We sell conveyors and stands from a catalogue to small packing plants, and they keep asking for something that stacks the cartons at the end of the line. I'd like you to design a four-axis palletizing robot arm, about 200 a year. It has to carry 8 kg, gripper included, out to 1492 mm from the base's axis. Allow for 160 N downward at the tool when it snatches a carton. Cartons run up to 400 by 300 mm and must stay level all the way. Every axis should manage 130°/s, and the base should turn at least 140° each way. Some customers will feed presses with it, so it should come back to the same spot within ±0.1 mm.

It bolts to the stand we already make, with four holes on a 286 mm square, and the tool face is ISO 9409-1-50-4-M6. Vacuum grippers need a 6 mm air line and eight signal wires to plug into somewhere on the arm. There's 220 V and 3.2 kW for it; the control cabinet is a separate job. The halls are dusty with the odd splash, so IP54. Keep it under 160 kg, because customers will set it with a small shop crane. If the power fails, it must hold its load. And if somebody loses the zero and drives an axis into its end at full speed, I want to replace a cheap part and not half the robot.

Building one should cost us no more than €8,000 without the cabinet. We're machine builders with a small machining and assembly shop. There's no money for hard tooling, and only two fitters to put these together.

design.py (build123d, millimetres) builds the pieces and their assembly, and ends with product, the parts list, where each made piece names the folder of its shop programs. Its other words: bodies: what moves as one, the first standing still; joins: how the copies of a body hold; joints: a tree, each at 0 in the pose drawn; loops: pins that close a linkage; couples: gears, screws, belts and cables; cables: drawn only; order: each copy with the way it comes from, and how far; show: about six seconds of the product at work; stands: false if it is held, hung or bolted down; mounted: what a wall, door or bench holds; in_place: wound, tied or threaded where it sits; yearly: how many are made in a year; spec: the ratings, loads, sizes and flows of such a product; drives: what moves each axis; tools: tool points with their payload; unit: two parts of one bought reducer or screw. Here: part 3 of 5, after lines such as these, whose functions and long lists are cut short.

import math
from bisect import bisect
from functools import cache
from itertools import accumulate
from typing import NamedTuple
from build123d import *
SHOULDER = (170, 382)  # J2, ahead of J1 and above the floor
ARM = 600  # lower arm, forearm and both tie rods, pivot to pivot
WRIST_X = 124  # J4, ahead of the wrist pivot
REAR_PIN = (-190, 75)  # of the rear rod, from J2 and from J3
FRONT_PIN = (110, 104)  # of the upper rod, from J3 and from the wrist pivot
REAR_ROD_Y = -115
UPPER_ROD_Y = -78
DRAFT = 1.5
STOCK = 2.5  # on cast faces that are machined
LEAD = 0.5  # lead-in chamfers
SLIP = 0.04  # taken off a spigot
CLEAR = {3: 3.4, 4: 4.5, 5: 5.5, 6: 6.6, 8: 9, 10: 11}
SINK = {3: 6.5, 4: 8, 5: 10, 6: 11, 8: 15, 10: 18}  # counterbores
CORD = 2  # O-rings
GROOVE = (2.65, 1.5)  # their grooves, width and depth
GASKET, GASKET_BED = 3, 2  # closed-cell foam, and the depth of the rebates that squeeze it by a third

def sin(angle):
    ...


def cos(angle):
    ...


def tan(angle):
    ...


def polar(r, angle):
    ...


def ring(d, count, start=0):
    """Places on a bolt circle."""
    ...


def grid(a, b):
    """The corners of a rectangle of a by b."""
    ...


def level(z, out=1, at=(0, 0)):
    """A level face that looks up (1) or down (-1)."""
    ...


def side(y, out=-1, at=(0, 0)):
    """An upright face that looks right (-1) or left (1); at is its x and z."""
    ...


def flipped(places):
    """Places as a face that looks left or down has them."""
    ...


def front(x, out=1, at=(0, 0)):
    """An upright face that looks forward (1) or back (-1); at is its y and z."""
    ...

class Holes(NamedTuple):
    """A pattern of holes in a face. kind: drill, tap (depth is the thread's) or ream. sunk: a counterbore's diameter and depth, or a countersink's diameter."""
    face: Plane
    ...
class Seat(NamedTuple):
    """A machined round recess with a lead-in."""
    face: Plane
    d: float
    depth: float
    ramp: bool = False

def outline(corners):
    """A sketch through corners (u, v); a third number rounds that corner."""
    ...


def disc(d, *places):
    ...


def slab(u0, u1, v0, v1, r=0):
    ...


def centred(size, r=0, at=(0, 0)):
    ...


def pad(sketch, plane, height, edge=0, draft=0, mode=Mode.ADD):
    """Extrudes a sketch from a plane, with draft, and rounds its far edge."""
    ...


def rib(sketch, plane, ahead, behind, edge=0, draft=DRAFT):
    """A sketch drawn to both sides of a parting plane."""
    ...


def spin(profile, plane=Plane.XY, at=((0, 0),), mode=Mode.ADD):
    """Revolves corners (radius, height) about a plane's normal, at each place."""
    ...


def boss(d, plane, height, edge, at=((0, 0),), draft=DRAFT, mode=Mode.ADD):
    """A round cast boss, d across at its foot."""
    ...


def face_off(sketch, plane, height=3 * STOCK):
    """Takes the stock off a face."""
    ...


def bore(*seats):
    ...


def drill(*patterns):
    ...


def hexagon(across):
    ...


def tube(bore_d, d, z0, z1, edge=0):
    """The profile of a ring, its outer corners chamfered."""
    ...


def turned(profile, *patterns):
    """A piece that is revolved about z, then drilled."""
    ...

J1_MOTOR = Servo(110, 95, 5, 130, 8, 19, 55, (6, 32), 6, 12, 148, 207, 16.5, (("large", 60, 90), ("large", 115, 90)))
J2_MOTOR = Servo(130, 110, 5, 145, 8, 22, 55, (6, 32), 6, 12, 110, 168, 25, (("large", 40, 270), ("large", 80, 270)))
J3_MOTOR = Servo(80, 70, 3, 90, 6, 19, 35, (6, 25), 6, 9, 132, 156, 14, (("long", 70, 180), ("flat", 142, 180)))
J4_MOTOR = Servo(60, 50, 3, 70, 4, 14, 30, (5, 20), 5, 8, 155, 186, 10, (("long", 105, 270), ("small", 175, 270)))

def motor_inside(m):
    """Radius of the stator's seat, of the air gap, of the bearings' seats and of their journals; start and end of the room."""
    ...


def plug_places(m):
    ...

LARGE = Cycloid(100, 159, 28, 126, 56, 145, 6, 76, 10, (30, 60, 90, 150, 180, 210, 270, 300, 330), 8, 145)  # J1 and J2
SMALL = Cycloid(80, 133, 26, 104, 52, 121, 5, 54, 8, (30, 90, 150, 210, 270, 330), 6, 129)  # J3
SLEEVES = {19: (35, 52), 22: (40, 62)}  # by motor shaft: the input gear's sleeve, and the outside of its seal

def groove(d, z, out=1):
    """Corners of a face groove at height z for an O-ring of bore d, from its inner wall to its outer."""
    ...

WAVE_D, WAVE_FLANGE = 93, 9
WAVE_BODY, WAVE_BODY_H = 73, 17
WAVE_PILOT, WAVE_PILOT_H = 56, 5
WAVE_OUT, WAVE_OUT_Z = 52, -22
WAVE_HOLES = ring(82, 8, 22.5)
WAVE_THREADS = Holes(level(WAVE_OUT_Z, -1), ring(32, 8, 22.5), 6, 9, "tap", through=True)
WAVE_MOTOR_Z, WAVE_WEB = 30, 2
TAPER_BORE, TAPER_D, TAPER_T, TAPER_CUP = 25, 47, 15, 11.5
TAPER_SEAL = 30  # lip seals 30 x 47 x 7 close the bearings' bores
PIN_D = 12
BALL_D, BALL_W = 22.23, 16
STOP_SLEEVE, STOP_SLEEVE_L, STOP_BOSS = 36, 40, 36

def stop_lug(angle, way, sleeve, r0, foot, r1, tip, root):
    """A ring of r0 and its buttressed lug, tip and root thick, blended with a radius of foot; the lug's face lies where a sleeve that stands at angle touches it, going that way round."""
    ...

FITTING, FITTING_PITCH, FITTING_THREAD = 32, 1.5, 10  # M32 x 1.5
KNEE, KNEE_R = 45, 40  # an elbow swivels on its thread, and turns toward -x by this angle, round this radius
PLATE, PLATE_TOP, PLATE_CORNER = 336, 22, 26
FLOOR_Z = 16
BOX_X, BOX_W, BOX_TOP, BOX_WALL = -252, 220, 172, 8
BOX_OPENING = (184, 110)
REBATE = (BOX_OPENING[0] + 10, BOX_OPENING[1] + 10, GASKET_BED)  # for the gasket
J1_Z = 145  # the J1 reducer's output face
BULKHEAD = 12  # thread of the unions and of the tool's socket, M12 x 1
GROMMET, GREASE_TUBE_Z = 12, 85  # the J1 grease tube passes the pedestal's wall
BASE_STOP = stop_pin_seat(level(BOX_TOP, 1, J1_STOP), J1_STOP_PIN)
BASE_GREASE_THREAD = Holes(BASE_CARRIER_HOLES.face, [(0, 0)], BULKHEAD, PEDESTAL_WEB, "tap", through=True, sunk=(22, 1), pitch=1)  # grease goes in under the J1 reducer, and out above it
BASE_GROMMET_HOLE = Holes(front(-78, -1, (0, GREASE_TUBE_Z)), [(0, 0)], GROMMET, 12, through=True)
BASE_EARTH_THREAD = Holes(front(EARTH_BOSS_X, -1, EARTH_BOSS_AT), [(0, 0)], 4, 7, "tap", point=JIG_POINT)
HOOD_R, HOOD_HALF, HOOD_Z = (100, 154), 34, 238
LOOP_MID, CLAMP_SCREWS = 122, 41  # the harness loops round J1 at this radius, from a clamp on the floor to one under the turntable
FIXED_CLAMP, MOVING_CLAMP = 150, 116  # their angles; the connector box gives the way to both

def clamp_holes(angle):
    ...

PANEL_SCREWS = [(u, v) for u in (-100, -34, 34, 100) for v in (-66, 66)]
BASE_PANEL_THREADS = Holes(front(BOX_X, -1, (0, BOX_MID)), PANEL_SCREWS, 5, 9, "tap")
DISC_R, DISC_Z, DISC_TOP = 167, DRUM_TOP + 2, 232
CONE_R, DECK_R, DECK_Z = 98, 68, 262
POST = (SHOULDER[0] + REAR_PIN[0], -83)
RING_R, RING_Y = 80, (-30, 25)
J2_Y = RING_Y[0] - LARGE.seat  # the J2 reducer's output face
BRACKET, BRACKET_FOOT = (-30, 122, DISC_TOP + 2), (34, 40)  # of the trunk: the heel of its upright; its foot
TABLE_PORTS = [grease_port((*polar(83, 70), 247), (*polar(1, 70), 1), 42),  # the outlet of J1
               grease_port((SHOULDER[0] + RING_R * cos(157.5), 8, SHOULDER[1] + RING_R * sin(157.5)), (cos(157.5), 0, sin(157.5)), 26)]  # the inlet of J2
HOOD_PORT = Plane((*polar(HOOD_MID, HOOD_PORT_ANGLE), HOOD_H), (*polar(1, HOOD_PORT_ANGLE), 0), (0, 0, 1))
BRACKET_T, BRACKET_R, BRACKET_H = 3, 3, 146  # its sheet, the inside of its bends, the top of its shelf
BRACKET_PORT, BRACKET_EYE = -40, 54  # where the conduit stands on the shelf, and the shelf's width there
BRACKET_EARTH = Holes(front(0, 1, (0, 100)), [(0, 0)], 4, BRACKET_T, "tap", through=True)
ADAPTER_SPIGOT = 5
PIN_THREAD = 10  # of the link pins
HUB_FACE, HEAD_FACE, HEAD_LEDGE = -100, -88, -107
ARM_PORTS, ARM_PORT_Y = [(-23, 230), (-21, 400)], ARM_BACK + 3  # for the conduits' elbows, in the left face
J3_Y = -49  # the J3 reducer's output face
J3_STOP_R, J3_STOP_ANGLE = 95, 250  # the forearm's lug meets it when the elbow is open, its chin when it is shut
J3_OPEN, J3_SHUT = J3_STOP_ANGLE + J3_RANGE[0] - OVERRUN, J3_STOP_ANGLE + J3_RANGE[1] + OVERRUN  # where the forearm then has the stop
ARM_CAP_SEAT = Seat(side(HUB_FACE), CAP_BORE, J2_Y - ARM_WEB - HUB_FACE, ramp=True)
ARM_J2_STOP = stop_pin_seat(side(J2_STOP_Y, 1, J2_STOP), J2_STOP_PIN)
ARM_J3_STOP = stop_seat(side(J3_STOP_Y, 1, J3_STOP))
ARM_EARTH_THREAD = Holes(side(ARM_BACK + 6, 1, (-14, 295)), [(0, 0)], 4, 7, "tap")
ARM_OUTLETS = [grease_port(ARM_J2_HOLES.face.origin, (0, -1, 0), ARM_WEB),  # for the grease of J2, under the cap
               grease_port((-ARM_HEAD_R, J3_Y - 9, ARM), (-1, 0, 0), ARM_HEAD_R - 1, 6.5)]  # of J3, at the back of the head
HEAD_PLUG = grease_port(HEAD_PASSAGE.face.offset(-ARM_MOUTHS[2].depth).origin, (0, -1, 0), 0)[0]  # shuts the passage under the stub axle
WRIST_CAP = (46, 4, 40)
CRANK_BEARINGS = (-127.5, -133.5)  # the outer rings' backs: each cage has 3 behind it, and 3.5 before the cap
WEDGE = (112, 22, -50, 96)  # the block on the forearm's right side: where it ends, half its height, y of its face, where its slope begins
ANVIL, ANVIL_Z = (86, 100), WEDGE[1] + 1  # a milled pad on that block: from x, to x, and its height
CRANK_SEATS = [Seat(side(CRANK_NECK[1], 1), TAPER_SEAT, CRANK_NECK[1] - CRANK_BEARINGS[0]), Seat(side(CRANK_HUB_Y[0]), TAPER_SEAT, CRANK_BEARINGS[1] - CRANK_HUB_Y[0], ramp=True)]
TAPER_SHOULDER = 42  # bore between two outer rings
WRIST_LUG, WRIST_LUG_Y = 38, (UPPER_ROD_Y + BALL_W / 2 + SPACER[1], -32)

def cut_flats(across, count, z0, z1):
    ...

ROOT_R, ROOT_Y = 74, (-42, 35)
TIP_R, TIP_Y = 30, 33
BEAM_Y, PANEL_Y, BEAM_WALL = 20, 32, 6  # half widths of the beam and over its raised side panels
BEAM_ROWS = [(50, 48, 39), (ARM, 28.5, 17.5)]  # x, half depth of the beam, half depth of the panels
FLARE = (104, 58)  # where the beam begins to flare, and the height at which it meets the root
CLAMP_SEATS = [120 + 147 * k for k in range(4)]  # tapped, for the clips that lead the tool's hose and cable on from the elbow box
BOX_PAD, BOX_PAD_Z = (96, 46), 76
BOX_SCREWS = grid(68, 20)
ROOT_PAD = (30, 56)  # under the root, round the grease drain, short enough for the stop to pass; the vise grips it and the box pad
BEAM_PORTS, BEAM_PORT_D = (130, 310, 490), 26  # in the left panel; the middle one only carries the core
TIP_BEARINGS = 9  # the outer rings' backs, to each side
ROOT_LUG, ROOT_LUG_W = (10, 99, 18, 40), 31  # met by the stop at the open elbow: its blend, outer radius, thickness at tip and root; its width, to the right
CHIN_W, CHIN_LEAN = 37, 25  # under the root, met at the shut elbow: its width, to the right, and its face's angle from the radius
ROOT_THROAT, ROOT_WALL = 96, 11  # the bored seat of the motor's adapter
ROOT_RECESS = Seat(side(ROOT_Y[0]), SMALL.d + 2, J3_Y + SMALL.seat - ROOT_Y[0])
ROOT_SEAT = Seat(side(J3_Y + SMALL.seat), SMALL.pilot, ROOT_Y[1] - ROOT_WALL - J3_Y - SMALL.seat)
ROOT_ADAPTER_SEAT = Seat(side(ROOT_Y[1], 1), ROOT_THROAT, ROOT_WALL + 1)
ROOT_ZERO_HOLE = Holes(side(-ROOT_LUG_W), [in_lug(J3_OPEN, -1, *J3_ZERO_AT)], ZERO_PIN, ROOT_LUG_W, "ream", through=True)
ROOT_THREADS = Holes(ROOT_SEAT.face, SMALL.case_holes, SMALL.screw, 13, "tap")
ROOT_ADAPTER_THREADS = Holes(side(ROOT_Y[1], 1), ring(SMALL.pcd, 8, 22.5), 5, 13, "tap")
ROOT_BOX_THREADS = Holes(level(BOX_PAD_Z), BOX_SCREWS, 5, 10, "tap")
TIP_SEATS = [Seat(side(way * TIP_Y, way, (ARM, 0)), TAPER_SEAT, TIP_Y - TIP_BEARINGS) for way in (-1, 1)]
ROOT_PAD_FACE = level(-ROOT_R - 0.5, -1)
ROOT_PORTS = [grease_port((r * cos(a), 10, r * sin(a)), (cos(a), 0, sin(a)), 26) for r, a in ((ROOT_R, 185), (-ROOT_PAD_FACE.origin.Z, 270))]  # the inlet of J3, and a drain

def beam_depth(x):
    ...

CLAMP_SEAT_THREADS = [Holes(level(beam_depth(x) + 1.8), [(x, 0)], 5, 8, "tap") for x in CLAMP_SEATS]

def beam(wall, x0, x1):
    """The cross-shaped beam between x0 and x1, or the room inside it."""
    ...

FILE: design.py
@cache
def forearm_skin():
    with BuildPart() as forearm:
        add(beam(0, BEAM_ROWS[0][0], ARM - 8))
        rib(disc(2 * ROOT_R + 1), side(0), STOCK - ROOT_Y[0], ROOT_Y[1] + STOCK, draft=1)
        rib(disc(2 * TIP_R + 1, (ARM, 0)), side(0), TIP_Y + STOCK, TIP_Y + STOCK, draft=1)
        low = beam_depth(FLARE[0]) - 1.5
        with BuildSketch(mode=Mode.PRIVATE) as flare:
            with BuildLine():
                for way in (-1, 1):
                    RadiusArc((40, way * (FLARE[1] + 3)), (FLARE[0], way * low), -way * 110)
                Line((40, FLARE[1] + 3), (40, -FLARE[1] - 3))
                Line((FLARE[0], low), (FLARE[0], -low))
            make_face()
        with BuildPart(mode=Mode.PRIVATE) as web:
            pad(flare.sketch, side(BEAM_Y - 0.5), 2 * BEAM_Y - 1)
            fillet(web.edges().filter_by(GeomType.CIRCLE), 4)
        add(web.part)
        with BuildPart(mode=Mode.PRIVATE) as wedge:
            end, half, face, slope = WEDGE
            pad(slab(ROOT_R - 5, end + 2, -half - 0.3, half + 0.3), side(1 - PANEL_Y), 1 - PANEL_Y - face, draft=DRAFT)
            pad(slab(*ANVIL, 0, ANVIL_Z + STOCK), side(1 - PANEL_Y), 1 - PANEL_Y - face, draft=DRAFT)
            split(bisect_by=Plane((end, -PANEL_Y, 0), z_dir=(face + PANEL_Y, end - slope, 0)), keep=Keep.TOP)
        add(wedge.part)
        rib(slab(-BOX_PAD[0] / 2, BOX_PAD[0] / 2, 45, BOX_PAD_Z + STOCK + 0.6), side(0), BOX_PAD[1] / 2, BOX_PAD[1] / 2, 2)
        rib(slab(-ROOT_PAD[0] / 2, ROOT_PAD[0] / 2, -ROOT_R - STOCK - 0.6, 10 - ROOT_R), side(0), ROOT_PAD[1] / 2, ROOT_PAD[1] / 2, 2)
        for x in CLAMP_SEATS:
            spin([(0, 0), (9, 0), (5.5, 3.2, 1.5), (0, 3.2)], Plane((x, 0, beam_depth(x) - 1.4), z_dir=(0.035, 0, 1)))
        pad(stop_lug(J3_OPEN, -1, STOP_SLEEVE, ROOT_R + 0.5, *ROOT_LUG), side(0), ROOT_LUG_W, draft=1)
        touch = Vector(polar(J3_STOP_R, J3_SHUT)) + Vector(polar(STOP_SLEEVE / 2, J3_SHUT + 90 + CHIN_LEAN))
        heel, tip = [touch + Vector(polar(s, J3_SHUT + CHIN_LEAN)) for s in (-19, 5)]
        pad(outline([(heel.X, heel.Y), (tip.X, tip.Y, 2), (WEDGE[3] - 2, 3 - beam_depth(WEDGE[3]), 3), (WEDGE[3] - 2, 2 - WEDGE[1]), (ROOT_R - 5, 2 - WEDGE[1])]), side(0), CHIN_W, draft=1)
    return forearm.part


@cache
def forearm_rooms():
    """The hollow of the beam with its ports, and the cored bores of root and tip."""
    with BuildPart() as hollow:
        add(beam(BEAM_WALL, ROOT_R + 8, ARM - TIP_R - 10))
        pad(disc(BEAM_PORT_D, *[(x, 0) for x in BEAM_PORTS]), side(BEAM_Y - 10, 1), PANEL_Y - BEAM_Y + 14)
        for x in CLAMP_SEATS:
            boss(18, level(beam_depth(x) - 3, -1, (x, 0)), 10, 2, draft=15, mode=Mode.SUBTRACT)
    with BuildPart() as root:
        a, b, y = ROOT_RECESS.d / 2 - STOCK, ROOT_SEAT.d / 2 - STOCK, J3_Y + SMALL.seat - STOCK
        c, wall = ROOT_THROAT / 2 - STOCK, ROOT_Y[1] - ROOT_WALL - STOCK
        spin([(0, ROOT_Y[0] - STOCK), (a, ROOT_Y[0] - STOCK), (a - 0.5, y, 3), (b, y), (b - 1, wall), (c, wall), (c, ROOT_Y[1] + STOCK), (0, ROOT_Y[1] + STOCK)], side(0, 1))
    with BuildPart() as tip:
        pad(disc(TAPER_SHOULDER - 2 * STOCK), side(TIP_Y + STOCK, -1, (ARM, 0)), 2 * (TIP_Y + STOCK))
    return hollow.part, root.part, tip.part

def make_forearm():
    with BuildPart() as forearm:
        add(forearm_skin())
        add(forearm_rooms(), mode=Mode.SUBTRACT)
        face_off(disc(2 * ROOT_R + 4), ROOT_RECESS.face, 12)
        face_off(disc(2 * ROOT_R + 4), ROOT_ADAPTER_THREADS.face)
        face_off(slab(-BOX_PAD[0], BOX_PAD[0], -BOX_PAD[1], BOX_PAD[1]), ROOT_BOX_THREADS.face)
        face_off(disc(2 * ROOT_PAD[1]), ROOT_PAD_FACE)
        face_off(slab(ANVIL[0] - 1, ANVIL[1] + 1, WEDGE[2] - 1, -PANEL_Y - 1), level(ANVIL_Z))
        for seat in TIP_SEATS:
            face_off(disc(2 * TIP_R + 4), seat.face)
        bore(ROOT_RECESS, ROOT_SEAT, ROOT_ADAPTER_SEAT, *TIP_SEATS)
        pad(disc(TAPER_SHOULDER), TIP_SEATS[0].face.offset(-2 * TIP_Y), 2 * TIP_Y, mode=Mode.SUBTRACT)
        drill(ROOT_THREADS, ROOT_ADAPTER_THREADS, ROOT_BOX_THREADS, ROOT_ZERO_HOLE, *CLAMP_SEAT_THREADS, *[h for port in ROOT_PORTS for h in port])
    return forearm.part


# ---------------------------------------------------------------- J3 motor adapter: its face on the forearm's root is z = 0
J3_ADAPTER_H = J3_Y + SMALL.motor_z - ROOT_Y[1]
J3_ADAPTER_FLANGE, J3_ADAPTER_SEAL_Z = 8, 27
J3_ADAPTER_O_RING = SMALL.pilot + CORD
J3_ADAPTER_SPIGOT = ROOT_THROAT - SLIP
J3_ADAPTER_PROFILE = [(SLEEVES[19][0] / 2 + 5, -ADAPTER_SPIGOT), (J3_ADAPTER_SPIGOT / 2 - LEAD, -ADAPTER_SPIGOT), (J3_ADAPTER_SPIGOT / 2, LEAD - ADAPTER_SPIGOT), (J3_ADAPTER_SPIGOT / 2, 0), (SMALL.d / 2, 0),
                      (SMALL.d / 2, J3_ADAPTER_FLANGE - 1), (SMALL.d / 2 - 1, J3_ADAPTER_FLANGE), (SMALL.pilot / 2 + 1, J3_ADAPTER_FLANGE, 2), (SMALL.pilot / 2 + 1, J3_ADAPTER_H - 1), (SMALL.pilot / 2, J3_ADAPTER_H),
                      (J3_MOTOR.pilot / 2 + LEAD, J3_ADAPTER_H), (J3_MOTOR.pilot / 2, J3_ADAPTER_H - LEAD), (J3_MOTOR.pilot / 2, J3_ADAPTER_H - J3_MOTOR.pilot_h - 1), (SLEEVES[19][1] / 2 + LEAD, J3_ADAPTER_H - J3_MOTOR.pilot_h - 1),
                      (SLEEVES[19][1] / 2, J3_ADAPTER_H - J3_MOTOR.pilot_h - 1 - LEAD), (SLEEVES[19][1] / 2, J3_ADAPTER_SEAL_Z), (SLEEVES[19][0] / 2 + 5, J3_ADAPTER_SEAL_Z)]
J3_ADAPTER_HOLES = Holes(level(J3_ADAPTER_FLANGE), ROOT_ADAPTER_THREADS.at, CLEAR[5], J3_ADAPTER_FLANGE, through=True)
J3_ADAPTER_THREADS = Holes(level(J3_ADAPTER_H), J3_MOTOR.holes, J3_MOTOR.screw, 14, "tap")


def make_j3_motor_adapter():
    with BuildPart() as adapter:
        spin(J3_ADAPTER_PROFILE)
        spin(groove(J3_ADAPTER_O_RING, 0, -1), mode=Mode.SUBTRACT)
        drill(J3_ADAPTER_HOLES, J3_ADAPTER_THREADS)
    return adapter.part


# ---------------------------------------------------------------- Elbow box: the pad's middle is the origin
# The chassis is its left wall, and carries all that is in it. Cover and frame are welded into one tight hood, which goes on from the right and squeezes a gasket until its edges meet the chassis.
# On the finished robot the hood comes off with the forearm raised by 15 degrees, clear of the crank's horn.
ELBOW_BOX, BOX_LOW, BOX_SKIRT = (110, 55, 155), 9.5, 4  # its floor clears the chassis' screws, and its walls hang down round them
SHEET, BEND_R = 1.5, 2
BEND = SHEET + BEND_R
BOX_BACK = ELBOW_BOX[1] / 2
CHASSIS_T, CHASSIS_R, CHASSIS_FOOT = 3, 3, (BOX_PAD[0], -BOX_PAD[1] / 2)  # its sheet, the inside of its bend; its foot's width and end
CHASSIS_Y = BOX_BACK - CHASSIS_T
FRAME_Y, FRAME_HALF = CHASSIS_Y - GASKET_BED, ELBOW_BOX[0] / 2 - SHEET
FRAME_MID = (BOX_LOW + ELBOW_BOX[2]) / 2
WINDOW = (92, 111)
COVER_SCREWS = [(x, FRAME_MID + z) for x, z in grid(88, 124)]
BOX_PORT = (-22, 50)  # of the conduit, x and z
BOX_OUTLET, BOX_OUTLET_D = (24, 48), 32  # of the motors' leads
BLOCK, BLOCK_SCREWS = (42, 44, 26), 30  # sealed plug-in terminal blocks: width, depth, height
BLOCKS = [(-22.5, 118), (22.5, 118)]  # for power and for signals
BLOCK_HOLES = [(x + way * BLOCK_SCREWS / 2, z) for x, z in BLOCKS for way in (-1, 1)]
TOOL_AIR, TOOL_SOCKET = (-34, 94), (30, 86)  # outlets for the tool
BOX_EARTH = Holes(side(CHASSIS_Y, -1, (-6, 74)), [(0, 0)], 4, CHASSIS_T, "tap", through=True)
CLINCH = (5.4, 6.35, 9.8, 1.4, 7.1)  # blind M4 clinch nut: shank, body, height, shank's length, thread's depth


def chassis_wall():
    with BuildSketch(mode=Mode.PRIVATE) as wall:
        add([slab(-ELBOW_BOX[0] / 2, ELBOW_BOX[0] / 2, BOX_LOW, ELBOW_BOX[2]), slab(-CHASSIS_FOOT[0] / 2, CHASSIS_FOOT[0] / 2, CHASSIS_T + CHASSIS_R, BOX_LOW)])
        add([disc(FITTING + 0.3, BOX_PORT), disc(BOX_OUTLET_D, BOX_OUTLET), disc(BULKHEAD + 0.3, TOOL_AIR, TOOL_SOCKET), disc(CLEAR[4], *BLOCK_HOLES, *COVER_SCREWS)], mode=Mode.SUBTRACT)
    return wall.sketch


def make_box_chassis():
    t, r, (width, end) = CHASSIS_T, CHASSIS_R, CHASSIS_FOOT
    with BuildPart() as chassis:
        pad(chassis_wall(), side(BOX_BACK), t)
        pad(outline([(end, 0), (BOX_BACK, 0, r + t), (BOX_BACK, BOX_LOW), (CHASSIS_Y, BOX_LOW), (CHASSIS_Y, t, r), (end, t)]), front(-width / 2), width)
        pad(disc(CLEAR[5], *BOX_SCREWS), Plane.XY, t, mode=Mode.SUBTRACT)
        drill(BOX_EARTH)
    return chassis.part


def cover_plan(inset, left):
    """The hood from above, inset from its outside, as far as y = left."""
    a, right, r = ELBOW_BOX[0] / 2 - inset, inset - BOX_BACK, BEND - inset
    return outline([(-a, left), (-a, right, r), (a, right, r), (a, left)])


def make_box_cover():  # the hood's rear, right and front walls
    with BuildPart() as cover:
        pad(cover_plan(0, CHASSIS_Y) - cover_plan(SHEET, CHASSIS_Y), level(BOX_SKIRT), ELBOW_BOX[2] - BOX_SKIRT)
    return cover.part


def make_box_frame():  # the hood's roof and floor, and between them the frame that bears on the gasket
    top = ELBOW_BOX[2]
    with BuildPart() as frame:
        pad(outline([(-BOX_BACK, BOX_LOW), (FRAME_Y, BOX_LOW, BEND), (FRAME_Y, top, BEND), (-BOX_BACK, top), (-BOX_BACK, top - SHEET), (FRAME_Y - SHEET, top - SHEET, BEND_R), (FRAME_Y - SHEET, BOX_LOW + SHEET, BEND_R),
                     (-BOX_BACK, BOX_LOW + SHEET)]), front(-FRAME_HALF), 2 * FRAME_HALF)
        pad(cover_plan(SHEET, CHASSIS_Y), Plane.XY, top + 1, mode=Mode.INTERSECT)
        pad(centred(WINDOW, 3, (0, FRAME_MID)) + disc(CLINCH[0], *COVER_SCREWS), side(FRAME_Y), SHEET, mode=Mode.SUBTRACT)
    return frame.part


def box_gasket_blank():
    return slab(-FRAME_HALF, FRAME_HALF, BOX_LOW, ELBOW_BOX[2]) - centred(WINDOW, 3, (0, FRAME_MID)) - disc(CLEAR[4], *COVER_SCREWS)


def make_box_gasket():
    with BuildPart() as gasket:
        extrude(box_gasket_blank(), amount=GASKET, dir=(0, 0, 1))
    return gasket.part


# ---------------------------------------------------------------- Wrist housing: the pivot is the y axis
SHELL_R, SHELL_Z, SHELL_WALL = 60, -15, 7
SHELL_RIM = (59.5, 39.5)  # the sloping rim: its height on the axis, and its angle
SHELL_SEAT, SHELL_SEAT_H = 98, 20  # the thick foot that takes the J4 ring
CHEEK_Y, CHEEK_BOSS, CHEEK_INNER, CHEEK_END, CHEEK_LOW = (50, 62), 47, 38, 112, -13
CHEEK_BLEND = (23, 30)  # from the boss into the cheek's lower edge: x and radius
SHELL_FLAT = 20  # the shell's right side runs on flat so far, back to the cheek
WRIST_SINK = 13  # for the heads of the shaft and of its screw
CHEEK_FLOOR = CHEEK_Y[1] - 1 - WRIST_SINK
J4 = (WRIST_X, 0)
RING_SCREWS = ring(110, 8, 22.5)

SHELL_RING_SEAT = Seat(level(SHELL_Z, -1, J4), SHELL_SEAT, SHELL_SEAT_H + 2)
SHELL_THREADS = Holes(SHELL_RING_SEAT.face, RING_SCREWS, 4, 11, "tap")
CHEEK_SEATS = [Seat(side(way * (CHEEK_Y[1] - 1), way), WRIST_CAP[2], WRIST_SINK, ramp=True) for way in (-1, 1)]
SHAFT_SEAT = Seat(side(-CHEEK_FLOOR), 26, CHEEK_FLOOR - CHEEK_INNER)  # in the right cheek
SLEEVE_SEAT = Seat(side(CHEEK_FLOOR, 1), TAPER_SEAL, SHAFT_SEAT.depth)  # in the left
LUG_THREAD = Holes(side(WRIST_LUG_Y[0], -1, FRONT_PIN), [(0, 0)], PIN_THREAD, WRIST_LUG_Y[1] - WRIST_LUG_Y[0], "tap", through=True)
LUG_SEAT = Seat(LUG_THREAD.face, PIN_D, 10)
LEAD_CLAMP, LEAD_CLAMP_AT, LEAD_CLAMP_SCREWS = (34, 34, 30), (52, 4), [(-10, 0), (10, 0)]  # on the left cheek
LEAD_WAYS = [(8, (-10.5, 9)), (6, (10.5, 9)), (6, (-10.5, 22)), (6, (10.5, 22))]  # the J4 motor's two leads, and two ways for the tool's hose and cable
CHEEK_THREADS = Holes(side(CHEEK_Y[1], 1, LEAD_CLAMP_AT), LEAD_CLAMP_SCREWS, 5, CHEEK_Y[1] - CHEEK_Y[0], "tap", through=True)


@cache
def wrist_casting():
    foot, t, lug = SHELL_Z + SHELL_SEAT_H, CHEEK_Y[1] - CHEEK_Y[0], WRIST_LUG_Y[1] - WRIST_LUG_Y[0]
    chin = [(0, 0), polar(CHEEK_BOSS / 2 - 0.5, -62), (CHEEK_BLEND[0], CHEEK_LOW, CHEEK_BLEND[1])]
    right = [*chin, (CHEEK_END + 2, CHEEK_LOW, 2), (CHEEK_END - 3, FRONT_PIN[1] - 2, 2), (CHEEK_END - 10, FRONT_PIN[1] - 2, 2), (0, CHEEK_BOSS / 2 - 2)]
    left = [*chin, (CHEEK_END + 2, CHEEK_LOW, 2), (CHEEK_END, 8, 2), (70, CHEEK_BOSS / 2 - 2, 20), (0, CHEEK_BOSS / 2 - 2)]
    with BuildPart() as wrist:
        pad(disc(2 * SHELL_R).rotate(Axis.Z, 180), level(SHELL_Z - STOCK, 1, J4), 150)
        split(bisect_by=Plane((0, 0, SHELL_RIM[0]), z_dir=(0, sin(SHELL_RIM[1]), cos(SHELL_RIM[1]))), keep=Keep.BOTTOM)
        fillet(wrist.edges().filter_by(GeomType.ELLIPSE), 2)
        pad(slab(J4[0] - SHELL_FLAT, J4[0], CHEEK_LOW + 1, FRONT_PIN[1] - 6), side(5 - SHELL_R), 5)
        pad(outline(right), side(-CHEEK_Y[0]), t, 1.5, DRAFT)
        pad(outline(left).mirror(Plane.XZ), side(CHEEK_Y[0], 1), t, 1.5, DRAFT)
        spin([(0, SHELL_Z - STOCK), (SHELL_SEAT / 2 - STOCK, SHELL_Z - STOCK), (SHELL_SEAT / 2 - STOCK, foot - 3), (SHELL_R - SHELL_WALL, foot + 3), (SHELL_R - SHELL_WALL, 140), (0, 140)], level(0, 1, J4), mode=Mode.SUBTRACT)
        for way in (-1, 1):
            boss(CHEEK_BOSS + 1.5, side(way * (CHEEK_INNER - STOCK), way), CHEEK_Y[1] - CHEEK_INNER + 2 * STOCK - 1, 0, draft=1)
        spin([(0, 0), (WRIST_LUG / 2 + 0.5, 0, 2), (WRIST_LUG / 2, lug - 5, 1.5), (WRIST_LUG / 2 - 2, lug - 5), (WRIST_LUG / 2 - 2.3, lug + STOCK), (0, lug + STOCK)], side(WRIST_LUG_Y[1], -1, FRONT_PIN))
    return wrist.part


def make_wrist_housing():
    with BuildPart() as wrist:
        add(wrist_casting())
        face_off(disc(2 * SHELL_R + 8), SHELL_RING_SEAT.face)
        face_off(disc(WRIST_LUG + 2), LUG_SEAT.face)
        for way, seat in zip((-1, 1), CHEEK_SEATS):
            face_off(disc(CHEEK_BOSS + 2), seat.face)
            face_off(disc(CHEEK_BOSS + 4), side(way * CHEEK_INNER, -way))
        bore(SHELL_RING_SEAT, *CHEEK_SEATS, SHAFT_SEAT, SLEEVE_SEAT, LUG_SEAT)
        drill(SHELL_THREADS, LUG_THREAD, CHEEK_THREADS)
    return wrist.part


# ---------------------------------------------------------------- Wrist shaft (its head's underside is z = 0), spacers and sleeve
# Shaft and sleeve are pressed into the cheeks. The screw clamps sleeve, inner rings and spacers solid against the right cheek, while a socket holds the shaft's hexagon.
# The spacer between the inner rings is ground to suit each pair of bearings, for their preload: they leave 18.00 to 18.64, and are drawn at the least.
SHAFT_D = TAPER_BORE + 0.01  # k5, ground: light enough for the screw to draw an inner ring along
CHEEK_PRESS = 0.035  # s6 in H7
SHAFT_LAND, SHAFT_LAND_L, SLEEVE_D = SHAFT_SEAT.d + CHEEK_PRESS, SHAFT_SEAT.depth - 0.5, SLEEVE_SEAT.d + CHEEK_PRESS  # ground
SHAFT_HEAD, SHAFT_HEX = (36, 3), (22, 19, 6)  # its collar; its hexagon: over corners, across flats, height
SLEEVE_L, SLEEVE_BORE, SLEEVE_END = CHEEK_FLOOR + 0.5 - TIP_BEARINGS - TAPER_T, TAPER_BORE + 0.03, 6  # the screw bears on its end wall
SHAFT_END, SHAFT_TOP = SLEEVE_END + 0.5 - 2 * CHEEK_FLOOR, SHAFT_HEAD[1] + SHAFT_HEX[2]
SHAFT_PROFILE = [(0, SHAFT_END), (SHAFT_D / 2 - 1, SHAFT_END), (SHAFT_D / 2, SHAFT_END + 2), (SHAFT_D / 2, -SHAFT_LAND_L), (SHAFT_LAND / 2, LEAD - SHAFT_LAND_L), (SHAFT_LAND / 2, 0),
                 (SHAFT_HEAD[0] / 2, 0), (SHAFT_HEAD[0] / 2, SHAFT_HEAD[1] - LEAD), (SHAFT_HEAD[0] / 2 - LEAD, SHAFT_HEAD[1]), (SHAFT_HEX[0] / 2, SHAFT_HEAD[1]), (SHAFT_HEX[0] / 2, SHAFT_TOP - 1), (SHAFT_HEX[0] / 2 - 1, SHAFT_TOP), (0, SHAFT_TOP)]
SHAFT_THREAD = Holes(level(SHAFT_END, -1), [(0, 0)], 10, 22, "tap")
SPACER_BORE, SPACER_L, SPACER_FLANGE = TAPER_BORE + 0.06, CHEEK_INNER - TIP_BEARINGS - TAPER_T, (40, 4)  # the flange spreads the clamp's force on the cheek
WRIST_SPACER_PROFILE = [*tube(SPACER_BORE, TAPER_SEAL, 0, SPACER_L, LEAD)[:3], (TAPER_SEAL / 2, SPACER_L - SPACER_FLANGE[1]), (SPACER_FLANGE[0] / 2, SPACER_L - SPACER_FLANGE[1]), *tube(SPACER_BORE, SPACER_FLANGE[0], 0, SPACER_L, LEAD)[3:]]
CONE_SPACER_L, CONE_SPACER_BLANK = 2 * TIP_BEARINGS, 18.8
CONE_SPACER_RIB = (TAPER_SHOULDER - 1, 8)  # holds it within 0.5 of the axis until the shaft's tip, which picks up 1, has passed
WRIST_SLEEVE_PROFILE = [*tube(SLEEVE_BORE, SLEEVE_D, 0, SLEEVE_L, LEAD)[:-1], (CLEAR[10] / 2, SLEEVE_L), (CLEAR[10] / 2, SLEEVE_L - SLEEVE_END), (SLEEVE_BORE / 2, SLEEVE_L - SLEEVE_END)]


def make_wrist_shaft():
    with BuildPart() as shaft:
        spin(SHAFT_PROFILE)
        cut_flats(SHAFT_HEX[1], 6, SHAFT_HEAD[1], SHAFT_TOP)
        drill(SHAFT_THREAD)
    return shaft.part


def make_wrist_spacer():
    return turned(WRIST_SPACER_PROFILE)


def cone_spacer_profile(length):
    """Its middle is z = 0."""
    (rib_d, wide), edge = CONE_SPACER_RIB, LEAD + (length - CONE_SPACER_L) / 2
    half = [(rib_d / 2, wide / 2 - LEAD), (rib_d / 2 - LEAD, wide / 2), (TAPER_SEAL / 2, wide / 2), (TAPER_SEAL / 2, length / 2), (SPACER_BORE / 2 + edge, length / 2), (SPACER_BORE / 2, length / 2 - edge)]
    return flipped(half[::-1]) + half


def make_cone_spacer():
    return turned(cone_spacer_profile(CONE_SPACER_L))


def make_wrist_sleeve():
    return turned(WRIST_SLEEVE_PROFILE)


# ---------------------------------------------------------------- J4: ring, motor plate, output ring, tool flange and zero blocks
J4_RING_H, J4_RING_SPIGOT = 10, 3  # the face on the housing is z = 0
WAVE_Z = SHELL_Z + J4_RING_SPIGOT
J4_RING_PROFILE = [(WAVE_BODY / 2, 1 - J4_RING_H), (WAVE_BODY / 2 + 1, -J4_RING_H), (SHELL_R - LEAD, -J4_RING_H), (SHELL_R, LEAD - J4_RING_H), (SHELL_R, -LEAD), (SHELL_R - LEAD, 0), ((SHELL_SEAT - SLIP) / 2, 0), ((SHELL_SEAT - SLIP) / 2, J4_RING_SPIGOT - LEAD),
                   ((SHELL_SEAT - SLIP) / 2 - LEAD, J4_RING_SPIGOT), (WAVE_BODY / 2 + LEAD, J4_RING_SPIGOT), (WAVE_BODY / 2, J4_RING_SPIGOT - LEAD)]
J4_RING_HOLES = Holes(level(-J4_RING_H, -1), RING_SCREWS, CLEAR[4], J4_RING_H, through=True)
J4_RING_DRAIN = Holes(J4_RING_HOLES.face, [(-WAVE_D / 2, 0)], 3, J4_RING_H + J4_RING_SPIGOT, through=True)  # lets water out of the open shell
J4_RING_THREADS = Holes(level(J4_RING_SPIGOT), WAVE_HOLES, 5, J4_RING_H + J4_RING_SPIGOT, "tap", through=True)

J4_PLATE_H = WAVE_MOTOR_Z - WAVE_FLANGE  # its face on the reducer is z = 0
J4_PLATE_PROFILE = [(J4_MOTOR.pilot / 2, WAVE_PILOT_H + 0.5), (WAVE_PILOT / 2, WAVE_PILOT_H + 0.5), (WAVE_PILOT / 2, LEAD), (WAVE_PILOT / 2 + LEAD, 0), *tube(0, WAVE_D, 0, J4_PLATE_H, LEAD)[1:-1],
                    (J4_MOTOR.pilot / 2 + LEAD, J4_PLATE_H), (J4_MOTOR.pilot / 2, J4_PLATE_H - LEAD)]
J4_PLATE_O_RING = WAVE_PILOT + 4
J4_PLATE_HOLES = Holes(level(J4_PLATE_H), WAVE_HOLES, CLEAR[5], J4_PLATE_H, through=True)
J4_PLATE_THREADS = Holes(level(J4_PLATE_H), J4_MOTOR.holes, J4_MOTOR.screw, 10, "tap")

OUTPUT_Z = WAVE_Z + WAVE_OUT_Z
OUTPUT_R, OUTPUT_H, OUTPUT_RIM, OUTPUT_SPIGOT = 52, 11, 4, (50, 3)  # its face on the reducer is z = 0
OUTPUT_PROFILE = [(0, -OUTPUT_H - OUTPUT_SPIGOT[1]), ((OUTPUT_SPIGOT[0] - SLIP) / 2 - LEAD, -OUTPUT_H - OUTPUT_SPIGOT[1]), ((OUTPUT_SPIGOT[0] - SLIP) / 2, LEAD - OUTPUT_H - OUTPUT_SPIGOT[1]), ((OUTPUT_SPIGOT[0] - SLIP) / 2, -OUTPUT_H),
                  *tube(0, 2 * OUTPUT_R, -OUTPUT_H, OUTPUT_RIM, 1)[1:-1], (WAVE_OUT / 2 + LEAD, OUTPUT_RIM), (WAVE_OUT / 2, OUTPUT_RIM - LEAD), (WAVE_OUT / 2, 0), (0, 0)]
OUTPUT_HOLES = Holes(level(-OUTPUT_H - OUTPUT_SPIGOT[1], -1), WAVE_THREADS.at, CLEAR[6], OUTPUT_H + OUTPUT_SPIGOT[1], through=True, sunk=(SINK[6], 6.5))
OUTPUT_THREADS = Holes(level(-OUTPUT_H, -1), ring(72, 6, 30), 6, OUTPUT_H + OUTPUT_RIM, "tap", through=True)

FLANGE_Z = OUTPUT_Z - OUTPUT_H
FLANGE_R, FLANGE_H, FLANGE_RECESS = 45, 20, (31.5, 6)  # ISO 9409-1-50-4-M6; its face on the output ring is z = 0
FLANGE_PROFILE = [(0, FLANGE_RECESS[1] - FLANGE_H), (FLANGE_RECESS[0] / 2, FLANGE_RECESS[1] - FLANGE_H), (FLANGE_RECESS[0] / 2, LEAD - FLANGE_H), (FLANGE_RECESS[0] / 2 + LEAD, -FLANGE_H), *tube(0, 2 * FLANGE_R, -FLANGE_H, 0, 1)[1:-1],
                  (OUTPUT_SPIGOT[0] / 2 + LEAD, 0), (OUTPUT_SPIGOT[0] / 2, -LEAD), (OUTPUT_SPIGOT[0] / 2, -OUTPUT_SPIGOT[1] - 0.5), (0, -OUTPUT_SPIGOT[1] - 0.5)]
FLANGE_HOLES = Holes(level(-FLANGE_H, -1), OUTPUT_THREADS.at, CLEAR[6], FLANGE_H, through=True, sunk=(SINK[6], 7))
FLANGE_THREADS = Holes(FLANGE_HOLES.face, ring(50, 4, 45), 6, 10, "tap")
FLANGE_DOWEL = Holes(FLANGE_HOLES.face, [(25, 0)], 6, 8, "ream")


class Block(NamedTuple):
    """A zero block on the front of a ring of radius r; below and above count from its screw."""
    r: float
    width: float
    below: float
    above: float


BLOCK_T, ZERO_W = 4.5, 23  # at the zero of J4, a straightedge lies on the flanks of the two upper blocks
ZERO_BLOCK_HOLE = Holes(front(BLOCK_T), [(0, 0)], CLEAR[3], BLOCK_T, through=True, sunk=(6.8,))
RING_BLOCK, OUTPUT_BLOCK, FLANGE_BLOCK = Block(SHELL_R, ZERO_W, 9.5, 4.5), Block(OUTPUT_R, ZERO_W, 9, 6.5), Block(FLANGE_R, 16, 6, 5)
RING_BLOCK_Z, OUTPUT_BLOCK_Z, FLANGE_BLOCK_Z = -J4_RING_H / 2, -3, -8


def block_thread(b, z):
    return Holes(front(b.r, 1, (0, z)), [(0, 0)], 3, 7, "tap")


def zero_block(b):
    """Its hollow back touches the ring at the origin."""
    with BuildPart() as block:
        pad(slab(-2, BLOCK_T, -b.width / 2, b.width / 2), level(-b.below), b.below + b.above)
        pad(disc(2 * b.r, (-b.r, 0)), level(-b.below), b.below + b.above, mode=Mode.SUBTRACT)
        drill(ZERO_BLOCK_HOLE)
    return block.part


def make_ring_block():
    return zero_block(RING_BLOCK)


def make_output_block():
    return zero_block(OUTPUT_BLOCK)


def make_flange_block():
    return zero_block(FLANGE_BLOCK)


def make_j4_ring():
    return turned(J4_RING_PROFILE, J4_RING_HOLES, J4_RING_DRAIN, J4_RING_THREADS, block_thread(RING_BLOCK, RING_BLOCK_Z))


def make_j4_motor_plate():
    with BuildPart() as plate:
        spin(J4_PLATE_PROFILE)
        spin(groove(J4_PLATE_O_RING, 0, -1), mode=Mode.SUBTRACT)
        drill(J4_PLATE_HOLES, J4_PLATE_THREADS)
    return plate.part


def make_output_ring():
    return turned(OUTPUT_PROFILE, OUTPUT_HOLES, OUTPUT_THREADS, block_thread(OUTPUT_BLOCK, OUTPUT_BLOCK_Z))


def make_tool_flange():
    return turned(FLANGE_PROFILE, FLANGE_HOLES, FLANGE_THREADS, FLANGE_DOWEL, block_thread(FLANGE_BLOCK, FLANGE_BLOCK_Z))


# ---------------------------------------------------------------- Connector plate (its inner face is z = 0) and what it carries
PANEL = (BOX_W - 4, BOX_TOP - PLATE_TOP - 4, 4)
SOCKETS = [(43, 36), (43, -36)]  # for power and for signals; their hoods are 57 wide over the levers
POWER_POLES = [(4, (u, v)) for u in (-18, -4) for v in (-9, 0, 9)] + [(1.6, (u, v)) for u in (-12, 2) for v in (-12, -4, 4, 12)] + [(2.5, (u, v)) for u in (12, 18) for v in (-9, -3, 3, 9)]  # 40 A, 10 A and 16 A
SIGNAL_POLES = [(2.5, (u, v - 2.5)) for u in range(-18, 19, 6) for v in range(-10, 16, 5)]
SOCKET_FLANGE, SOCKET_CUTOUT, SOCKET_SCREWS = (93, 43, 4), (60, 35), grid(83, 32)  # rectangular connector, size 10 B
SOCKET_INSERT = 12  # stands in so far
SOCKET_GASKET, SOCKET_REBATE = (69, 41, 1), 0.8  # it comes with the socket, and is squeezed by a fifth
AIR_INLET, GREASE_INLET, EARTH = (-20, 39), (-50, 39), (-76, 48)
EARTH_BAR, EARTH_BAR_AT, EARTH_BAR_SCREWS = (54, 8, 8), (-36, 22), [(-22.5, 0), (22.5, 0)]
EARTH_WAYS = [(u, 0) for u in range(-15, 16, 6)]
BOARD, BOARD_AT, BOARD_HOLES = (76, 66, 1.6), (-50, -19), grid(68, 58)
BOARD_OUTLET, BOARD_CORNER = (0, 24), 2
CELL_ROWS, CELL_END = (-19.5, -1), -26  # two AA holders, and their plus pins
HOLDER_HOLES = [(CELL_END + u, y + v) for y in CELL_ROWS for u, v in ((2.75, 6), (49.23, -6))]
STANDOFF = (4.2, 10)
PANEL_SOCKET_THREADS = Holes(level(PANEL[2]), [(x + u, y + v) for x, y in SOCKETS for u, v in SOCKET_SCREWS], 4, PANEL[2], "tap", through=True)
PANEL_EARTH_THREAD = Holes(level(PANEL[2]), [EARTH] + [(EARTH_BAR_AT[0] + u, EARTH_BAR_AT[1]) for u, _ in EARTH_BAR_SCREWS], 4, PANEL[2], "tap", through=True)
STANDOFFS = [(BOARD_AT[0] + u, BOARD_AT[1] + v) for u, v in BOARD_HOLES]


def connector_blank():
    with BuildSketch(mode=Mode.PRIVATE) as blank:
        add(centred(PANEL, 5))
        add([centred(SOCKET_CUTOUT, 2, at) for at in SOCKETS], mode=Mode.SUBTRACT)
        add([disc(CLEAR[5], *PANEL_SCREWS), disc(BULKHEAD + 0.3, AIR_INLET, GREASE_INLET), disc(STANDOFF[0], *STANDOFFS)], mode=Mode.SUBTRACT)
    return blank.sketch


def make_connector_plate():
    with BuildPart() as plate:
        extrude(connector_blank(), amount=PANEL[2])
        drill(PANEL_SOCKET_THREADS, PANEL_EARTH_THREAD)
    return plate.part


def gasket_blank():
    with BuildSketch(mode=Mode.PRIVATE) as blank:
        add(centred(REBATE, 8))
        add(centred(BOX_OPENING, 8), mode=Mode.SUBTRACT)
    return blank.sketch


def make_plate_gasket():
    with BuildPart() as gasket:
        extrude(gasket_blank(), amount=GASKET)
    return gasket.part


def make_battery_board():  # two lithium cells keep the encoders' turn counts
    with BuildPart() as board:
        with BuildSketch():
            add(centred(BOARD, BOARD_CORNER))
            add([disc(3.2, *BOARD_HOLES), disc(2.64, *HOLDER_HOLES)], mode=Mode.SUBTRACT)
        extrude(amount=BOARD[2])
    return board.part


def make_panel_socket(poles):
    """A bulkhead housing with its locking pins and its insert, keyed by one corner."""
    with BuildPart() as socket:
        pad(centred(SOCKET_FLANGE, 4), Plane.XY, SOCKET_FLANGE[2])
        pad(centred((73, 41), 5), Plane.XY, 24, 1)
        pad(centred((67, 35), 3), level(8), 20, mode=Mode.SUBTRACT)
        pad(centred(SOCKET_GASKET, 4), Plane.XY, SOCKET_REBATE, mode=Mode.SUBTRACT)
        pad(outline([(-28, -16), (28, -16), (28, 11), (23, 16), (-28, 16)]), level(-SOCKET_INSERT), SOCKET_INSERT + 20)
        pad(Sketch() + [disc(d, at) for d, at in poles], level(14), 6, mode=Mode.SUBTRACT)
        pad(disc(5, (-22, 16), (22, 16)), side(24), 48)
        pad(disc(CLEAR[4], *SOCKET_SCREWS), Plane.XY, SOCKET_FLANGE[2], mode=Mode.SUBTRACT)
    return socket.part


@cache
def make_socket_gasket():
    with BuildPart() as gasket:
        pad(centred(SOCKET_GASKET, 4) - centred(SOCKET_CUTOUT, 2), Plane.XY, SOCKET_GASKET[2])
    return gasket.part


BULKHEAD_L, UNION_TOP = 16, 15


@cache
def make_union():  # push-in, for 6 mm tube at both ends; the O-ring under its hexagon is not drawn
    with BuildPart() as union:
        spin([(0, -BULKHEAD_L), (BULKHEAD / 2, -BULKHEAD_L), (BULKHEAD / 2, 12), (4, 12), (4, 14), (5.5, 14), (5.5, UNION_TOP), (0, UNION_TOP)])
        pad(hexagon(17), Plane.XY, 5)
        spin([(0, -BULKHEAD_L), (3, -BULKHEAD_L), (3, -3), (2, -3), (2, 2), (3, 2), (3, UNION_TOP), (0, UNION_TOP)], mode=Mode.SUBTRACT)
    return union.part


def make_union_stopper():  # its head's underside is z = 0
    return turned([(0, -12), (2.5, -12), (3, -11), (3, 0), (4.5, 0), (4.5, 6, 1), (0, 6)])


def make_earth_bar():  # it stands on z = 0; its spring clamps are not drawn
    with BuildPart() as bar:
        pad(centred(EARTH_BAR), Plane.XY, EARTH_BAR[2])
        pad(disc(3.2, *EARTH_WAYS), level(2), EARTH_BAR[2], mode=Mode.SUBTRACT)
        pad(disc(CLEAR[4], *EARTH_BAR_SCREWS), Plane.XY, EARTH_BAR[2], mode=Mode.SUBTRACT)
    return bar.part


def make_tool_socket():  # M12, eight poles, A-coded
    with BuildPart() as socket:
        spin([(0, -BULKHEAD_L), (BULKHEAD / 2, -BULKHEAD_L), (BULKHEAD / 2, 0), (7.5, 0), (7.5, 13), (6, 13), (6, 5), (4, 5), (4, 12), (0, 12)])
        pad(hexagon(17), Plane.XY, 4)
        pad(disc(1.1, *ring(5.5, 7), (0, 0)) + disc(1.4, polar(4, 25)), level(6), 6, mode=Mode.SUBTRACT)
    return socket.part


BLOCK_THREADS = Holes(level(0, -1), [(way * BLOCK_SCREWS / 2, 0) for way in (-1, 1)], 4, 9, "tap")


@cache
def make_terminal_block():  # its foot is z = 0, its plugs go in from +z
    with BuildPart() as block:
        pad(centred((BLOCK[0], BLOCK[2]), 2), Plane.XY, BLOCK[1], 1)
        for k in range(7):
            pad(centred((3.5, 8), 0, (5 * (k - 3), 0)), level(BLOCK[1] - 2), 2, mode=Mode.SUBTRACT)
        drill(BLOCK_THREADS)
    return block.part


TERMINAL_L, TERMINAL_T, TERMINAL_D = 18.3, 0.8, 5  # from the screw to the barrel's end; the ring's thickness; the barrel
SPRING_WASHER = (4.1, 7.6, 0.9)  # DIN 127 B M4, drawn flat


@cache
def make_ring_terminal():
    with BuildPart() as terminal:
        pad(disc(8.5) + slab(0, 9, -2, 2) - disc(4.3), Plane.XY, TERMINAL_T)
        spin(tube(3, TERMINAL_D, 8, TERMINAL_L), front(0, 1, (0, TERMINAL_D / 2 + 0.1)))
    return terminal.part


@cache
def make_clinch_nut():  # its knurl, and the undercut into which it presses the sheet, are not drawn
    with BuildPart() as nut:
        shank, body, high, long, deep = CLINCH
        spin([(2, -long), (shank / 2, -long), (shank / 2, 0), (body / 2, 0), (body / 2, high, 1), (0, high), (0, deep - long), (2, deep - long)])
    return nut.part

# The harness rolls round J1 in a circular energy chain, which carries its upper run and lays its lower run on a liner
CHAIN = 40  # its section
LINER = (188, 296, 5)  # bore, diameter, thickness
CLAMP, CLAMP_CROWN, CLAMP_AXIS = (50, 20, 34), (32, 50), 30  # the chain's end brackets: width, thickness and height under the screws; width and height between them; the leads' middle
CLAMP_HOLES = Holes(level(CLAMP[2]), [(way * CLAMP_SCREWS / 2, 0) for way in (-1, 1)], CLEAR[5], CLAMP[2], through=True)


@cache
def make_harness_clamp():  # it stands on z = 0; its two halves and their split rubber insert are drawn as one
    with BuildPart() as clamp:
        pad(centred(CLAMP, 2), Plane.XY, CLAMP[2])
        pad(slab(-CLAMP_CROWN[0] / 2, CLAMP_CROWN[0] / 2, CLAMP_AXIS - 10, CLAMP_CROWN[1], 4), side(CLAMP[1] / 2), CLAMP[1])
        for hole, (u, v) in SEVEN_WAYS:
            pad(disc(hole, (u, CLAMP_AXIS + v)), side(CLAMP[1] / 2), CLAMP[1], mode=Mode.SUBTRACT)
        drill(CLAMP_HOLES)
    return clamp.part


def make_lead_clamp():  # it stands on z = 0, its ways run along x; its three tiers and their ribbed inserts are drawn as one
    with BuildPart() as clamp:
        pad(centred(LEAD_CLAMP, 3), Plane.XY, LEAD_CLAMP[2], 1)
        for hole, at in LEAD_WAYS:
            pad(disc(hole - PLUG_GRIP, at), front(-LEAD_CLAMP[0] / 2), LEAD_CLAMP[0], mode=Mode.SUBTRACT)
        pad(disc(CLEAR[5], *LEAD_CLAMP_SCREWS), Plane.XY, LEAD_CLAMP[2], mode=Mode.SUBTRACT)
    return clamp.part


def liner_blank():
    return disc(LINER[1]) - disc(LINER[0]) - disc(CLEAR[5], *clamp_holes(FIXED_CLAMP))


def make_chain_liner():
    with BuildPart() as liner:
        extrude(liner_blank(), amount=LINER[2])
    return liner.part


# Split rubber plugs that grip the cables: the flange's underside is z = 0
SEVEN_WAYS = [(10, (0, 0)), *zip((8, 6) * 3, ring(24, 6, 30))]
FOUR_WAYS = list(zip((8, 8, 6, 6), ring(17, 4, 45)))
TWO_WAYS = [(8, (0, -5)), (6, (0, 5.5))]
PLUG_FLANGE, PLUG_GRIP = 3, 0.4
BARBS, BARB = 3, (0.8, 3)  # height and pitch: they fill a cored hole, and the last springs out behind its wall


@cache
def make_cable_plug(d, *ways):
    r, long = (d + PLUG_GRIP) / 2, (BARBS + 1) * BARB[1]
    barbs = [corner for k in range(BARBS, 0, -1) for corner in ((r + BARB[0], -k * BARB[1]), (r, -k * BARB[1]))]
    with BuildPart() as plug:
        spin([(0, -long), (r - 1, -long), *barbs, (r, 0), (r + 3, 0), (r + 3, PLUG_FLANGE, 1.5), (0, PLUG_FLANGE)])
        for hole, at in ways:
            pad(disc(hole, at), level(-long), long + PLUG_FLANGE, mode=Mode.SUBTRACT)
    return plug.part


# ---------------------------------------------------------------- Where the links and the drives stand
ELBOW = (SHOULDER[0], SHOULDER[1] + ARM)
PIVOT = (ELBOW[0] + ARM, ELBOW[1])
POST_PIN_AT, REAR_PIN_AT, FRONT_PIN_AT, WRIST_PIN_AT = [(x + u, z + v) for (x, z), (u, v) in ((SHOULDER, REAR_PIN), (ELBOW, REAR_PIN), (ELBOW, FRONT_PIN), (PIVOT, FRONT_PIN))]
AT_SHOULDER, AT_ELBOW, AT_PIVOT = [Pos(x, 0, z) for x, z in (SHOULDER, ELBOW, PIVOT)]
AT_POST, AT_HOOD, AT_J1_PLATE = Pos(*POST, DECK_Z), Pos(0, 0, HOOD_Z), Pos(0, 0, DECK_Z)
AT_J2_ADAPTER, AT_J3_ADAPTER = side(RING_Y[1], 1, SHOULDER).location, side(ROOT_Y[1], 1, ELBOW).location
AT_STUB, AT_BOX = side(HEAD_FACE, -1, ELBOW).location, AT_ELBOW * Pos(0, 0, BOX_PAD_Z)
AT_PANEL = BASE_PANEL_THREADS.face.location
AT_BOARD = AT_PANEL * level(PANEL[2] - STANDOFF[1], -1, BOARD_AT).location
AT_BRACKET = Pos(*BRACKET)
AT_EARTHS = [AT_PANEL * level(0, -1, EARTH).location * Rot(0, 0, 90), BASE_EARTH_THREAD.face.location * Rot(0, 0, -90), AT_BOX * BOX_EARTH.face.location * Rot(0, 0, 90),
             AT_BRACKET * BRACKET_EARTH.face.location * Rot(0, 0, 90), AT_SHOULDER * ARM_EARTH_THREAD.face.location * Rot(0, 0, 180)]
AT_EARTH_BAR = AT_PANEL * level(0, -1, EARTH_BAR_AT).location
AT_J4_RING, AT_WAVE, AT_OUTPUT, AT_FLANGE = [AT_PIVOT * Pos(*J4, z) for z in (SHELL_Z, WAVE_Z, OUTPUT_Z, FLANGE_Z)]
AT_J4_PLATE = AT_WAVE * Pos(0, 0, WAVE_FLANGE)
AT_J1, AT_J2, AT_J3 = Pos(0, 0, J1_Z), side(J2_Y, 1, SHOULDER).location, side(J3_Y, 1, ELBOW).location  # the reducers
AT_M1, AT_M2, AT_M3, AT_M4 = [at * Pos(0, 0, z) * Rot(0, 0, turn) for at, z, turn in ((AT_J1, LARGE.motor_z, 90), (AT_J2, LARGE.motor_z, 180), (AT_J3, SMALL.motor_z, -90), (AT_WAVE, WAVE_MOTOR_Z, 180))]
AT_PLUGS = [[at * place for place in plug_places(m)] for at, m in ((AT_M1, J1_MOTOR), (AT_M2, J2_MOTOR), (AT_M3, J3_MOTOR), (AT_M4, J4_MOTOR))]
AT_HOOD_PORT = AT_HOOD * HOOD_PORT.location
AT_CLAMPS = [Rot(0, 0, FIXED_CLAMP) * Pos(LOOP_MID, 0, FLOOR_Z + LINER[2]), Rot(0, 0, MOVING_CLAMP) * Pos(LOOP_MID, 0, DISC_Z) * Rot(180, 0, 0)]
AT_BRACKET_PORT = AT_BRACKET * Pos(BRACKET_PORT, 0, BRACKET_H)
AT_ARM_PORTS = [AT_SHOULDER * side(ARM_PORT_Y, 1, at).location for at in ARM_PORTS]
AT_BEAM_PORTS = [AT_ELBOW * side(PANEL_Y, 1, (x, 0)).location for x in BEAM_PORTS]
AT_BOX_PORT, AT_BOX_OUTLET, AT_TOOL_AIR, AT_TOOL_SOCKET = [AT_BOX * side(BOX_BACK, 1, at).location for at in (BOX_PORT, BOX_OUTLET, TOOL_AIR, TOOL_SOCKET)]
AT_LEAD_CLAMP = AT_PIVOT * CHEEK_THREADS.face.location
AT_BLOCKS = [AT_BOX * side(CHASSIS_Y, -1, at).location for at in BLOCKS]
AT_SOCKETS = [AT_PANEL * Pos(*at, PANEL[2]) for at in SOCKETS]
AT_AIR_INLET, AT_GREASE_INLET = [AT_PANEL * Pos(*at, PANEL[2]) for at in (AIR_INLET, GREASE_INLET)]
AT_J1_UNION, AT_GROMMET = BASE_GREASE_THREAD.seats()[0], BASE_GROMMET_HOLE.face.location
AT_ZERO_BLOCKS = [at * Pos(b.r, 0, z) for at, b, z in ((AT_J4_RING, RING_BLOCK, RING_BLOCK_Z), (AT_OUTPUT, OUTPUT_BLOCK, OUTPUT_BLOCK_Z), (AT_FLANGE, FLANGE_BLOCK, FLANGE_BLOCK_Z))]
AT_TAPERS = [side(y, out, ELBOW).location for y, out in zip(CRANK_BEARINGS, (1, -1))] + [side(way * TIP_BEARINGS, way, PIVOT).location for way in (-1, 1)]
AT_J1_STOP, AT_J2_STOP, AT_J3_STOP = BASE_STOP.face.location, AT_SHOULDER * ARM_J2_STOP.face.location, AT_SHOULDER * ARM_J3_STOP.face.location
AT_GREASE_PLUGS = [at * port.seats(-1)[0] for at, ports in ((Pos(), TABLE_PORTS), (AT_SHOULDER, ARM_OUTLETS + [[HEAD_PLUG]]), (AT_ELBOW, ROOT_PORTS)) for port, *_ in ports]
AT_SHOULDER_CAP, AT_CRANK_CAP = AT_SHOULDER * ARM_CAP_SEAT.face.location, AT_ELBOW * CRANK_SEATS[1].face.location
AT_WRIST_CAPS = [AT_PIVOT * seat.face.location for seat in CHEEK_SEATS]
AT_RIGHT_ENDS = [Plane((POST_PIN_AT[0], REAR_ROD_Y, POST_PIN_AT[1]), (1, 0, 0), (0, 0, -1)).location, Plane((FRONT_PIN_AT[0], UPPER_ROD_Y, FRONT_PIN_AT[1]), (0, 0, 1), (-1, 0, 0)).location]
AT_LEFT_ENDS = [at * Pos(0, 0, -ARM) * Rot(0, 180, 0) for at in AT_RIGHT_ENDS]
CRANK_NUTS = [(y + BALL_W / 2, at) for y, at in ((REAR_ROD_Y, REAR_PIN_AT), (UPPER_ROD_Y, FRONT_PIN_AT))]
WASHER = (10.5, 20, 2)  # ISO 7089 M10
SQUEEZED = GROOVE[1] / 2  # an O-ring's middle, from the face that shuts its groove
FLIP = Rot(180, 0, 0)


def up(z):
    return Pos(0, 0, z)


def motor_bearings(m):
    return [up(motor_inside(m)[4] - 10), up(motor_inside(m)[5])]


def motor_screws(m):
    return [Pos(u, v, m.flange) for u, v in m.holes]


def point(at, x=0, y=0, z=0):
    return (at * Pos(x, y, z)).position


# ---------------------------------------------------------------- Cable ways
BEND_CABLE = 3.3  # radius of a bend, in diameters
LOOP_TURN = 26  # the angle at which the chain turns back; it follows J1 at half its rate, so that the upper run is 10 to 170 degrees long
LOOP_Z = (FLOOR_Z + LINER[2] + CHAIN / 2, DISC_Z - CLAMP_AXIS)  # its two runs
RISER_R = 40  # of the bend up into the hood
# Every lead, tube and wire that ends on the connector plate has a loop, so that the plate can be drawn 130 off the box to change the cells.
SERVICE_LOOP = [(-92, -96, 104), (-106, -40, 52)]
AIR_DROP, AIR_DROP_Z = 20, 92  # the air tube turns down behind its union, and passes under the stop's boss
GREASE_LOOP = [(-170, 0, GREASE_TUBE_Z), (-190, 78, 62), (-122, 84, 104), (-150, 50, 136)]
EARTH_LOOP = [(-210, 92, 42), (-210, 62, 42), (-210, 45, 119)]
FITTINGS = [("turntable", AT_BRACKET_PORT, 0), *[("lower arm", at, KNEE) for at in AT_ARM_PORTS], ("forearm", AT_BOX_PORT, KNEE)]  # the four ends of the two conduits
CONDUIT_BEND = 3.05
J2_ARCH = [("turntable", (-165, 210, 715)), ("turntable", (-30, 110, 718))]  # the conduit clears the J1 motor and the shoulder ring at both ends of J2's range
J3_ARCH = [("lower arm", (-36, 146, 845))]  # a loop behind the elbow
CONDUIT_LEADS = (46, 54, 40, 170)  # from each fitting to its conduit's first corner
WRIST_BOW, WRIST_SAG = (48, 40), (-38, -30)  # the J4 leads leave the forearm so far, in bends of this radius, and hang toward this x and z from the pivot


def rounded(corners, r):
    """Points and headings along straight legs that arcs of radius r join, each with its corner's number."""
    ways = [(b - a).normalized() for a, b in zip(corners, corners[1:])]
    path = [(0, corners[0], ways[0])]
    for k, (corner, a, b) in enumerate(zip(corners[1:], ways, ways[1:]), 1):
        half = a.get_angle(b) / 2
        if half < 1:
            path.append((k, corner, a))
        else:
            path += [(k, corner - a * r * tan(half), a), (k, corner + (b - a).normalized() * r * (1 / cos(half) - 1), (a + b).normalized()), (k, corner + b * r * tan(half), b)]
    return path + [(len(ways), corners[-1], ways[-1])]


def run(d, *corners, bend=BEND_CABLE):
    """A cable's points past corners, each a body and a place."""
    return [[corners[k][0], at, way] for k, at, way in rounded([Vector(at) for _, at in corners], bend * d)]


def through(body, port, at, *heights):
    """Corners on the axis of a port's hole."""
    return [(body, point(port, *at, z)) for z in heights]
